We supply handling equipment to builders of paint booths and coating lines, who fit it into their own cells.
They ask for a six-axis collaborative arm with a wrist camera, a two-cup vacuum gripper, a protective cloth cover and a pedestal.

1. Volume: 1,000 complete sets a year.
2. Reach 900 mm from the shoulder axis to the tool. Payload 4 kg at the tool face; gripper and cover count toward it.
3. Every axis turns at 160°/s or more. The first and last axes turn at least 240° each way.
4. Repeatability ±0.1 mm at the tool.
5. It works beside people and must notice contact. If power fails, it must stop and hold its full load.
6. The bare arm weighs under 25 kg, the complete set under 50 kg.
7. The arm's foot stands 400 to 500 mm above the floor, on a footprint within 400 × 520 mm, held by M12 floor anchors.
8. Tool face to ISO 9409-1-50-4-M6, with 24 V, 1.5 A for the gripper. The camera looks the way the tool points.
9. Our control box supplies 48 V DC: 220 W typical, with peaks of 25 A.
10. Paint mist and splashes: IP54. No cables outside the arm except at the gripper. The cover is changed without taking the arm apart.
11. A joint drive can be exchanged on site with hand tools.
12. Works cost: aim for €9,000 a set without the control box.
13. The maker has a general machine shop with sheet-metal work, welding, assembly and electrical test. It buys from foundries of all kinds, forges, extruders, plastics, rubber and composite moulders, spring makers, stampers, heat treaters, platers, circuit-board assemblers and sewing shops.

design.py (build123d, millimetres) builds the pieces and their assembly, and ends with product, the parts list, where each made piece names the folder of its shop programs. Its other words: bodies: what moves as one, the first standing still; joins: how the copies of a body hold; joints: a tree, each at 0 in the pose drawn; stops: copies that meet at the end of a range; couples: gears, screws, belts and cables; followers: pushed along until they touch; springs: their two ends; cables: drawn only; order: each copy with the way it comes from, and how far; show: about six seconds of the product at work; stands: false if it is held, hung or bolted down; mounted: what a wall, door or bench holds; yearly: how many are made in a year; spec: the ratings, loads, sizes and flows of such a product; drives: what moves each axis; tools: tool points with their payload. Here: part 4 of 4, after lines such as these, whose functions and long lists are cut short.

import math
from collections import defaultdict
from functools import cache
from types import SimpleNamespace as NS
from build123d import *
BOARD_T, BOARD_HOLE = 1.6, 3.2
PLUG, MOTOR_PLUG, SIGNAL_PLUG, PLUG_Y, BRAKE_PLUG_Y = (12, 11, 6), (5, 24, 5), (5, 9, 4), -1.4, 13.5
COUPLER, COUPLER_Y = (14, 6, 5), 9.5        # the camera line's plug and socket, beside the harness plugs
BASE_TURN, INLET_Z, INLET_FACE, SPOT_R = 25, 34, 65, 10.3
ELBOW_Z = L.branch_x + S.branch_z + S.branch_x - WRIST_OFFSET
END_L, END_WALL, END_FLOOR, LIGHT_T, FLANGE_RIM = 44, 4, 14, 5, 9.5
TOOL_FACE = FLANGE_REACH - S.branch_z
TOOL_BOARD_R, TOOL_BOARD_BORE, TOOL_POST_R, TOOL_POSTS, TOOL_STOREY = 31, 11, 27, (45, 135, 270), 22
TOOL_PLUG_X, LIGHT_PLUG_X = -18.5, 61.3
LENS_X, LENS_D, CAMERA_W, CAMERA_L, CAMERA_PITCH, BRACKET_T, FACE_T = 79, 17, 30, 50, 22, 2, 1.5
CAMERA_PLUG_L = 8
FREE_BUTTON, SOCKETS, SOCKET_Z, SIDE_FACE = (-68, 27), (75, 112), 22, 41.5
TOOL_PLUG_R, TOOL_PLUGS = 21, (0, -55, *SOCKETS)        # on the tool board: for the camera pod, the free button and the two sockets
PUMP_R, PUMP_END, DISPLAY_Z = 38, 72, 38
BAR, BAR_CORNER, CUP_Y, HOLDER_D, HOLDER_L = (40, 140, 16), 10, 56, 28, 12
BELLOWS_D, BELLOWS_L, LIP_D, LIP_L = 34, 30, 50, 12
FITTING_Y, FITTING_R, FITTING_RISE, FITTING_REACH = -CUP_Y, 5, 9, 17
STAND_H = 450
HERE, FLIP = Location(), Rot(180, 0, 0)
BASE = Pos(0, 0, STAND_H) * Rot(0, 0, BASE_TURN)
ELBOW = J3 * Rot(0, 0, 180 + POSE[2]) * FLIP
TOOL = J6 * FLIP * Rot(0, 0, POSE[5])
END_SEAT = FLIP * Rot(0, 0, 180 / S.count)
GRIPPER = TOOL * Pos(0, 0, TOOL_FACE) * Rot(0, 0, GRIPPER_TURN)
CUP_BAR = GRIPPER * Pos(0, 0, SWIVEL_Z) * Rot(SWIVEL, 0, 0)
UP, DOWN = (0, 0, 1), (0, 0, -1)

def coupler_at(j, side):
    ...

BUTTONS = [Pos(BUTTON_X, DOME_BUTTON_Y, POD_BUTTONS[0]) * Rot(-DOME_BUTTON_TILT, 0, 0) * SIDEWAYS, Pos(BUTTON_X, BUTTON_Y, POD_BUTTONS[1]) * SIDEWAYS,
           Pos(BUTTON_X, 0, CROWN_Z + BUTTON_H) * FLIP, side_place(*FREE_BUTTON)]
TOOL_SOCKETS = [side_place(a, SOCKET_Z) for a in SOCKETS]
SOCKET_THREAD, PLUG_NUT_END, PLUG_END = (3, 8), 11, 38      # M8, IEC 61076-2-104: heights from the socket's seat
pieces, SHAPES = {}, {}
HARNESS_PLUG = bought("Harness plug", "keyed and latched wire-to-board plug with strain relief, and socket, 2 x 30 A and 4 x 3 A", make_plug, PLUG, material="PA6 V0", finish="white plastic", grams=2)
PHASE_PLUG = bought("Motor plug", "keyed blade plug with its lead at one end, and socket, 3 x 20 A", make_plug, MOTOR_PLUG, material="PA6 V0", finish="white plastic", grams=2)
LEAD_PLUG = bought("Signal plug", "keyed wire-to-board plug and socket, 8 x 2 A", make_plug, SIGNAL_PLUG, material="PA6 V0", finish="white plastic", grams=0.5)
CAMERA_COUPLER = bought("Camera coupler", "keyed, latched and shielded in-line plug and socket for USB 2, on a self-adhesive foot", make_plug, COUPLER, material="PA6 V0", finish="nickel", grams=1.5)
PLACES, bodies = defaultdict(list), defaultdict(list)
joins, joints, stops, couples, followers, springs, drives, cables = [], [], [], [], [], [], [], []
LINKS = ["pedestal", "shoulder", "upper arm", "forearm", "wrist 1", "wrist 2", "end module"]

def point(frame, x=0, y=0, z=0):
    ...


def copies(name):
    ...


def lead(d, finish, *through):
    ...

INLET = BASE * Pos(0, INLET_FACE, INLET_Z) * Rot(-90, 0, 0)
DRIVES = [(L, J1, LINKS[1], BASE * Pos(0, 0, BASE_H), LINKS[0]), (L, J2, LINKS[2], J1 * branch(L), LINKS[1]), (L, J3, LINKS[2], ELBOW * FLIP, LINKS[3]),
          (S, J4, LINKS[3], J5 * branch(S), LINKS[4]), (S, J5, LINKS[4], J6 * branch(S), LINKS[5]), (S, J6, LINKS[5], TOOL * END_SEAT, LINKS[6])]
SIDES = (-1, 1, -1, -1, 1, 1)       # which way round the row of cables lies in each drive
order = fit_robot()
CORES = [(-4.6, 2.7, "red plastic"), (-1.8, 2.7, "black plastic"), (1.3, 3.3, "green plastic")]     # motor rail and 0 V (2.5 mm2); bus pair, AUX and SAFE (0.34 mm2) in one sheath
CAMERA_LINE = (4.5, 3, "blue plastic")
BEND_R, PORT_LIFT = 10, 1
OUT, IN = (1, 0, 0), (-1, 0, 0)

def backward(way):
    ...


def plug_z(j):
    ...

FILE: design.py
def down_the_tube(k, y, at_output):
    j, frame, body, output, output_body = DRIVES[k]
    return [(body, frame, (0, y, plug_z(j) - BEND_R), DOWN), (output_body, output, (*at_output, 2), DOWN)]


def out_of_the_branch(k, y):
    j, frame, body = DRIVES[k][:3]
    z = j.branch_z + PORT_LIFT
    return [(body, frame, (j.riser_x, y, plug_z(j) - BEND_R), DOWN), (body, frame, (j.riser_x, y, z + BEND_R), DOWN), (body, frame, (j.riser_x + BEND_R, y, z), OUT)]


def at_plug(k, y, tube_side):
    j, frame, body = DRIVES[k][:3]
    return [(body, frame, (j.plugs[not tube_side] + PLUG[0] / 2, PLUG_Y + SIDES[k] * (y - PLUG_Y), plug_z(j)), OUT)]


def at_coupler(k, tube_side):
    j, frame, body = DRIVES[k][:3]
    (x, y), way = coupler_at(j, SIDES[k]), IN if tube_side else OUT
    return [(body, frame, (x + way[0] * COUPLER[0] / 2, y, plug_z(j)), way)]


def runs(y):
    """From the base's connector to J1, from each drive to the next, and from J6 into the end module."""
    inlet = [(LINKS[0], BASE, (y, INLET_FACE - 12, INLET_Z), (0, -1, 0)), (LINKS[0], BASE, (y, 25, INLET_Z), (0, -1, 0)), (LINKS[0], BASE, (y, 0, INLET_Z + 25), UP)]
    bend = [(LINKS[3], ELBOW, (0, y, 15), UP), (LINKS[3], ELBOW, (ELBOW_Z - 15, y, ELBOW_Z), OUT)]
    return [inlet + backward(down_the_tube(0, -y, (y, 0))),
            out_of_the_branch(0, -y) + backward(down_the_tube(1, y, (PORT_LIFT, y))),
            out_of_the_branch(1, y) + backward(out_of_the_branch(2, -y)),
            down_the_tube(2, -y, (0, -y)) + bend + backward(out_of_the_branch(3, -y)),
            down_the_tube(3, -y, (PORT_LIFT, -y)) + backward(out_of_the_branch(4, y)),
            down_the_tube(4, y, (PORT_LIFT, -y)) + backward(out_of_the_branch(5, y)),
            down_the_tube(5, y, point(END_SEAT.inverse(), 0, y)[:2])]


def wire_up():
    end, board_top = LINKS[6], END_FLOOR + TOOL_STOREY + BOARD_T
    inside = lambda *points, turn=0: [(end, TOOL * Rot(0, 0, turn), *p) for p in points]

    def up_to_plug(turn, y, z, r):
        """From z under the tool board, in one bend up through its middle at r, to a plug."""
        level = board_top + SIGNAL_PLUG[2] / 2
        bend = (level - z) / 2
        return inside(((r + bend, y, z), IN), ((r, y, z + bend), UP), ((r + bend, y, level), OUT), ((TOOL_PLUG_R - SIGNAL_PLUG[0] / 2, 0.6 * y, level), OUT), turn=turn)

    for y, d, look in CORES:
        level = board_top + PLUG[2] / 2
        to_board = inside(((0, y, level - BEND_R), UP), ((TOOL_PLUG_X + PLUG[0] / 2, y, level), IN))
        for k, run in enumerate(runs(y)):
            start = at_plug(k - 1, y, k > 2) if k else []
            lead(d, look, *start, *run, *(backward(at_plug(k, y, k < 2)) if k < 6 else to_board))
    y, d, look = CAMERA_LINE
    to_camera = inside(((0, y, 12), UP), ((BEND_R, y, 22), OUT), ((56, y, 22), OUT), ((LENS_X, 0, END_L + BRACKET_T - CAMERA_PLUG_L), UP))
    for k, run in enumerate(runs(y)):
        lead(d, look, *(at_coupler(k - 1, k > 2) if k else []), *run, *(backward(at_coupler(k, k < 2)) if k < 6 else to_camera))
    for side, look in ((0.5, "white PVC"), (-0.5, "black PVC")):
        for k, place in enumerate(BUTTONS[:3]):
            y = 1 - 2 * k + side
            lead(0.8, look, (end, TOOL * place, (0, -3 * side, -12), DOWN), *inside(((56, y, 27), IN)), *up_to_plug(TOOL_PLUGS[0], y, 27, 6))
        lead(0.8, look, (end, TOOL * BUTTONS[3], (0, 3 * side, -12), DOWN), *up_to_plug(TOOL_PLUGS[1], -side, FREE_BUTTON[1], 8))
    for place, turn in zip(TOOL_SOCKETS, SOCKETS):
        lead(2, "white PVC", (end, TOOL * place, (0, 0, -9), DOWN), *up_to_plug(turn, 0, SOCKET_Z, 5.5))
    lead(1.2, "yellow PVC", *inside(((LIGHT_PLUG_X, 0, END_L + BRACKET_T + CAMERA_L - SIGNAL_PLUG[2]), DOWN), ((LIGHT_PLUG_X, -5, 42), DOWN), ((51, -5, 27), IN)), *up_to_plug(TOOL_PLUGS[0], -4.6, 27, 6))
    lead(4.5, "black rubber", (end, TOOL * TOOL_SOCKETS[0], (0, 0, PLUG_END), UP), (end, GRIPPER, (42, PUMP_R + 54, -5), (-0.7, 0.2, 1)), (end, GRIPPER, (0, PUMP_R + 0.5, 28), (0, -1, 0)))
    lead(14, "black rubber", (LINKS[0], INLET, (0, 0, 54), UP), *[(LINKS[0], HERE, *p) for p in (((-98, 175, STAND_H + 38), (-1, 1, -0.1)), ((-150, 222, STAND_H - 50), DOWN), ((-150, 222, 90), DOWN), ((-150, 305, 7), (0, 1, 0)))])


wire_up()

if __name__ == "__main__":
    assembly = Compound(children=[
        *copies("Foot plate"),  # Foot plate
        *copies("Post"),  # Post
        *copies("Front panel"),  # Front panel
        *copies("Front rail"),  # Front rail
        *copies("Side panel"),  # Side panel
        *copies("Side rail"),  # Side rail
        *copies("Top plate"),  # Top plate
        *copies("Dowel 6x12"),  # Dowel 6x12
        *copies("Base"),  # Base
        *copies("Washer M10"),  # Washer M10
        *copies("Screw M10x25"),  # Screw M10x25
        *copies("Base connector"),  # Base connector
        *copies("Large flexspline"),  # Large flexspline
        *copies("Large circular spline"),  # Large circular spline
        *copies("Large wave generator"),  # Large wave generator
        *copies("Bearing 6807 inner ring"),  # Bearing 6807 inner ring
        *copies("Bearing 6807 outer ring"),  # Bearing 6807 outer ring
        *copies("O ring 93x1.2"),  # O ring 93x1.2
        *copies("Large gear plate"),  # Large gear plate
        *copies("Large motor shaft"),  # Large motor shaft
        *copies("Large rotor"),  # Large rotor
        *copies("Large lip seal"),  # Large lip seal
        *copies("Large output flange"),  # Large output flange
        *copies("O ring 47x1.2"),  # O ring 47x1.2
        *copies("Large grommet"),  # Large grommet
        *copies("Large centre tube"),  # Large centre tube
        *copies("O ring 64x1.2"),  # O ring 64x1.2
        *copies("Screw M4x16"),  # Screw M4x16
        *copies("Large housing"),  # Large housing
        *copies("Large stator"),  # Large stator
        *copies("Screw M4x35"),  # Screw M4x35
        *copies("Large brake disc"),  # Large brake disc
        *copies("Large friction plate"),  # Large friction plate
        *copies("Large wave spring"),  # Large wave spring
        *copies("Large preload plate"),  # Large preload plate
        *copies("Brake spring"),  # Brake spring
        *copies("Large sliding plate"),  # Large sliding plate
        *copies("Catch pin"),  # Catch pin
        *copies("Guide pin"),  # Guide pin
        *copies("Large brake lever"),  # Large brake lever
        *copies("Pivot rivet"),  # Pivot rivet
        *copies("Brake solenoid"),  # Brake solenoid
        *copies("Solenoid rod"),  # Solenoid rod
        *copies("Screw M2x4"),  # Screw M2x4
        *copies("Screw M3x6"),  # Screw M3x6
        *copies("Heat bridge"),  # Heat bridge
        *copies("Gap pad"),  # Gap pad
        *copies("Spacer M3x16"),  # Spacer M3x16
        *copies("Large ratchet"),  # Large ratchet
        *copies("Large clutch washer"),  # Large clutch washer
        *copies("Large clutch spring"),  # Large clutch spring
        *copies("Large circlip"),  # Large circlip
        *copies("Large motor encoder ring"),  # Large motor encoder ring
        *copies("Large encoder board"),  # Large encoder board
        *copies("Large stacking header"),  # Large stacking header
        *copies("Spacer M3x12"),  # Spacer M3x12
        *copies("Large driver board"),  # Large driver board
        *copies("Motor plug"),  # Motor plug
        *copies("Large control board"),  # Large control board
        *copies("Harness plug"),  # Harness plug
        *copies("Signal plug"),  # Signal plug
        *copies("Camera coupler"),  # Camera coupler
        *copies("Large tube gear"),  # Large tube gear
        *copies("Encoder case"),  # Encoder case
        *copies("Encoder shaft"),  # Encoder shaft
        *copies("Encoder pinion"),  # Encoder pinion
        *copies("Small flexspline"),  # Small flexspline
        *copies("Small circular spline"),  # Small circular spline
        *copies("Small wave generator"),  # Small wave generator
        *copies("Bearing 6805 inner ring"),  # Bearing 6805 inner ring
        *copies("Bearing 6805 outer ring"),  # Bearing 6805 outer ring
        *copies("O ring 67x1.2"),  # O ring 67x1.2
        *copies("Small gear plate"),  # Small gear plate
        *copies("Small motor shaft"),  # Small motor shaft
        *copies("Small rotor"),  # Small rotor
        *copies("Small lip seal"),  # Small lip seal
        *copies("Small output flange"),  # Small output flange
        *copies("O ring 37x1.2"),  # O ring 37x1.2
        *copies("Small grommet"),  # Small grommet
        *copies("Small centre tube"),  # Small centre tube
        *copies("O ring 44x1.2"),  # O ring 44x1.2
        *copies("Screw M3x10"),  # Screw M3x10
        *copies("Small housing"),  # Small housing
        *copies("Small stator"),  # Small stator
        *copies("Screw M3x30"),  # Screw M3x30
        *copies("Small brake disc"),  # Small brake disc
        *copies("Small friction plate"),  # Small friction plate
        *copies("Small wave spring"),  # Small wave spring
        *copies("Small preload plate"),  # Small preload plate
        *copies("Small sliding plate"),  # Small sliding plate
        *copies("Small brake lever"),  # Small brake lever
        *copies("Small ratchet"),  # Small ratchet
        *copies("Small clutch washer"),  # Small clutch washer
        *copies("Small clutch spring"),  # Small clutch spring
        *copies("Small circlip"),  # Small circlip
        *copies("Small motor encoder ring"),  # Small motor encoder ring
        *copies("Small encoder board"),  # Small encoder board
        *copies("Small stacking header"),  # Small stacking header
        *copies("Spacer M3x7"),  # Spacer M3x7
        *copies("Small driver board"),  # Small driver board
        *copies("Small control board"),  # Small control board
        *copies("Small tube gear"),  # Small tube gear
        *copies("Bolt M4x14"),  # Bolt M4x14
        *copies("Dowel 3x10"),  # Dowel 3x10
        *copies("Bolt M5x18"),  # Bolt M5x18
        *copies("Large seam ring"),  # Large seam ring
        *copies("Screw M5x16"),  # Screw M5x16
        *copies("Small seam ring"),  # Small seam ring
        *copies("Screw M4x12"),  # Screw M4x12
        *copies("Large seam band"),  # Large seam band
        *copies("Upper arm tube"),  # Upper arm tube
        *copies("Elbow"),  # Elbow
        *copies("Forearm tube"),  # Forearm tube
        *copies("Small seam band"),  # Small seam band
        *copies("End housing"),  # End housing
        *copies("Wrist button"),  # Wrist button
        *copies("Tool socket"),  # Tool socket
        *copies("Socket cap"),  # Socket cap
        *copies("Spacer M3x22"),  # Spacer M3x22
        *copies("Tool board"),  # Tool board
        *copies("End gasket"),  # End gasket
        *copies("Light ring"),  # Light ring
        *copies("Light gasket"),  # Light gasket
        *copies("Dowel 4x10"),  # Dowel 4x10
        *copies("Tool flange"),  # Tool flange
        *copies("Camera"),  # Camera
        *copies("Camera bracket"),  # Camera bracket
        *copies("Light board"),  # Light board
        *copies("Spacer M3x55"),  # Spacer M3x55
        *copies("Camera hood"),  # Camera hood
        *copies("Sealing screw M3x8"),  # Sealing screw M3x8
        *copies("Camera face"),  # Camera face
        *copies("Lens window"),  # Lens window
        *copies("Dark pane"),  # Dark pane
        *copies("Large cap"),  # Large cap
        *copies("Large cap gasket"),  # Large cap gasket
        *copies("Sealing screw M3x6"),  # Sealing screw M3x6
        *copies("Small cap"),  # Small cap
        *copies("Small cap gasket"),  # Small cap gasket
        *copies("Dowel 6x10"),  # Dowel 6x10
        *copies("Gripper adapter"),  # Gripper adapter
        *copies("Screw M6x12"),  # Screw M6x12
        *copies("Vacuum pump"),  # Vacuum pump
        *copies("Pump panel"),  # Pump panel
        *copies("Gripper yoke"),  # Gripper yoke
        *copies("Cup bar"),  # Cup bar
        *copies("Bar plug"),  # Bar plug
        *copies("Hose fitting"),  # Hose fitting
        *copies("Cup fitting"),  # Cup fitting
        *copies("Cup bellows"),  # Cup bellows
        *copies("Cup lip"),  # Cup lip
        *copies("Screw M6x20"),  # Screw M6x20
        *copies("Screw M4x10"),  # Screw M4x10
        *copies("Tool plug nut"),  # Tool plug nut
        *copies("Tool plug"),  # Tool plug
        *copies("Jacket collar"),  # Jacket collar
        *copies("Jacket base tape"),  # Jacket base tape
        *copies("Jacket base front"),  # Jacket base front
        *copies("Jacket base back"),  # Jacket base back
        *copies("Jacket cuff 130"),  # Jacket cuff 130
        *copies("Jacket pad"),  # Jacket pad
        *copies("Jacket shoulder tape"),  # Jacket shoulder tape
        *copies("Jacket shoulder front"),  # Jacket shoulder front
        *copies("Jacket shoulder back"),  # Jacket shoulder back
        *copies("Jacket cuff 136"),  # Jacket cuff 136
        *copies("Jacket upper arm tape"),  # Jacket upper arm tape
        *copies("Jacket upper arm lower front"),  # Jacket upper arm lower front
        *copies("Jacket upper arm middle front"),  # Jacket upper arm middle front
        *copies("Jacket upper arm upper front"),  # Jacket upper arm upper front
        *copies("Jacket upper arm lower back"),  # Jacket upper arm lower back
        *copies("Jacket upper arm middle back"),  # Jacket upper arm middle back
        *copies("Jacket upper arm upper back"),  # Jacket upper arm upper back
        *copies("Jacket forearm tape"),  # Jacket forearm tape
        *copies("Jacket forearm lower front"),  # Jacket forearm lower front
        *copies("Jacket forearm upper front"),  # Jacket forearm upper front
        *copies("Jacket forearm lower back"),  # Jacket forearm lower back
        *copies("Jacket forearm upper back"),  # Jacket forearm upper back
        *copies("Jacket cuff 98"),  # Jacket cuff 98
        *copies("Jacket wrist tape"),  # Jacket wrist tape
        *copies("Jacket wrist front"),  # Jacket wrist front
        *copies("Jacket wrist back"),  # Jacket wrist back
        *copies("Jacket cuff 99"),  # Jacket cuff 99
        *copies("Jacket hood tape"),  # Jacket hood tape
        *copies("Jacket hood front"),  # Jacket hood front
        *copies("Jacket hood back"),  # Jacket hood back
        *copies("Jacket cuff 96"),  # Jacket cuff 96
        *copies("Jacket cuff band"),  # Jacket cuff band
    ])

product = {
    "name": "Six-axis collaborative arm with wrist camera, jacket and vacuum gripper",
    "yearly": 1000,
    "pieces": pieces,
    "bodies": {**{link: bodies[link] for link in LINKS}, **bodies},
    "joins": joins,
    "joints": joints,
    "stops": stops,
    "couples": couples,
    "followers": followers,
    "springs": springs,
    # Stretched out level with gripper and full payload, J2 works between its rated and its peak torque; the controller limits the time there by current and temperature
    "drives": drives,
    # The gripper and the jacket count toward the payload
    "tools": [{"on": "Tool flange-1", "at": point(TOOL, 0, 0, TOOL_FACE), "payload_kg": 4}],
    # Rails. The control box holds the mains parts and the fuses, and gives three 48 V feeds with one 0 V; they pass the base connector and run from control board to control board
    #   motor rail, 48 V, 25 A peak, shared out among the axes: through two contactors, by the red core (2.5 mm2, 30 A plugs) and the 25 A blades of the stacking headers, to the bridges alone
    #     The braking resistor lies on the arm's side of the contactors; each driver board has a suppressor, and each large one 300 uF
    #   SAFE, 48 V, 1 A: through two contacts of the safety relay in series, by the green line, to the brake coils and the gate supplies alone. A turning motor cannot feed it
    #   AUX, 48 V, 1.5 A: unswitched, by the green line, to logic, encoders and the tool board
    #   12 V, 0.6 A (gates) and 3.3 V, 0.25 A (current amplifiers): from SAFE, by converter and regulator on each driver board
    #   5 V, 0.6 A (motor encoder) and 3.3 V (logic, output encoder): from AUX, by converter and regulator on each control board
    #   24 V, 1.5 A (tool, camera light), 5 V, 1 A (light ring) and 3.3 V, 0.6 A (logic): from AUX, by converters on the tool board
    #     The tool sockets take their 24 V through a 2 A fuse, and their outputs are clamped for valve coils
    #   5 V, 0.3 A (camera): from the control box, by the blue line
    # Loads and inputs
    #   motors (0.11 N m/A; 18 A peak on J1 to J3, with 13 A at most drawn from the rail, and 6.2 A on J4 to J6): the bridge on the drive's driver board,
    #     by the motor plug and three single FEP cores of 1.5 mm2, or 0.75 mm2 on J4 to J6
    #   phase currents and the bridge's temperature: sensors on the driver board, by the stacking header
    #   brakes (0.6 A to pull in, one after another, pulsed down to 0.2 A to hold, less when warm): a transistor and a 0.75 A fuse on the drive's control board, by a red and a black lead and a signal plug
    #   motor encoders: sensor under the encoder board, by the stacking header; output encoders: soldered to the control board
    #   control boards and tool board: on the bus, in the green line
    #   four wrist buttons and two tool sockets: inputs and outputs of the tool board, by the white and black leads; camera light: by the yellow lead
    #   vacuum pump (24 V, 0.6 A) with its vacuum switch: the eight-pin tool socket, by the black lead. There is no fan
    #   stop button: on the hand controller, a stop of category 1 (IEC 60204-1). The motors brake under power, and each brake drops once its motor is under 300 rpm.
    #     After 1 s at most the relay cuts SAFE and the contactors the motor rail: gates and brake coils are dead whatever a processor or transistor does. AUX stays on, and the cups keep their hold
    "cables": cables,
    "order": order,
    "show": [
        {"move": {"J1": -130, "J2": 32, "J3": 28, "J4": -25, "J5": 16, "J6": -12}, "seconds": 1.3},
        {"move": {"J2": 50, "J3": 36, "J4": -51}, "seconds": 0.8},
        {"light": True, "seconds": 0.4},
        {"move": {"J2": 26, "J3": 20, "J4": -11}, "seconds": 0.8},
        {"move": {"J1": 145, "J5": 40, "J6": -100}, "seconds": 2},
        {"move": {"J2": 50, "J3": 36, "J4": -51, "J5": 16}, "seconds": 0.8},
        {"move": {"J1": 0, "J2": 0, "J3": 0, "J4": 0, "J5": 0, "J6": 0}, "seconds": 1.7},
    ],
    "stands": False,
    "mounted": ["Foot plate-1"],        # its four floor anchors are left out
    "spec": {"grams": 22600 + 900 + 300 + 21000, "volts": 48, "watts": 220, "ip": 54, "mates": [["Tool flange-1", "PCD 50"]],
             "flows": [{"of": "air", "bar": 0.8, "in": point(CUP_BAR, 0, s * CUP_Y, BAR[2] / 2 + HOLDER_L + BELLOWS_L + 2), "out": point(CUP_BAR, 0, FITTING_Y, -BAR[2] / 2 - 2), "bore": 2.5} for s in (-1, 1)]},
}
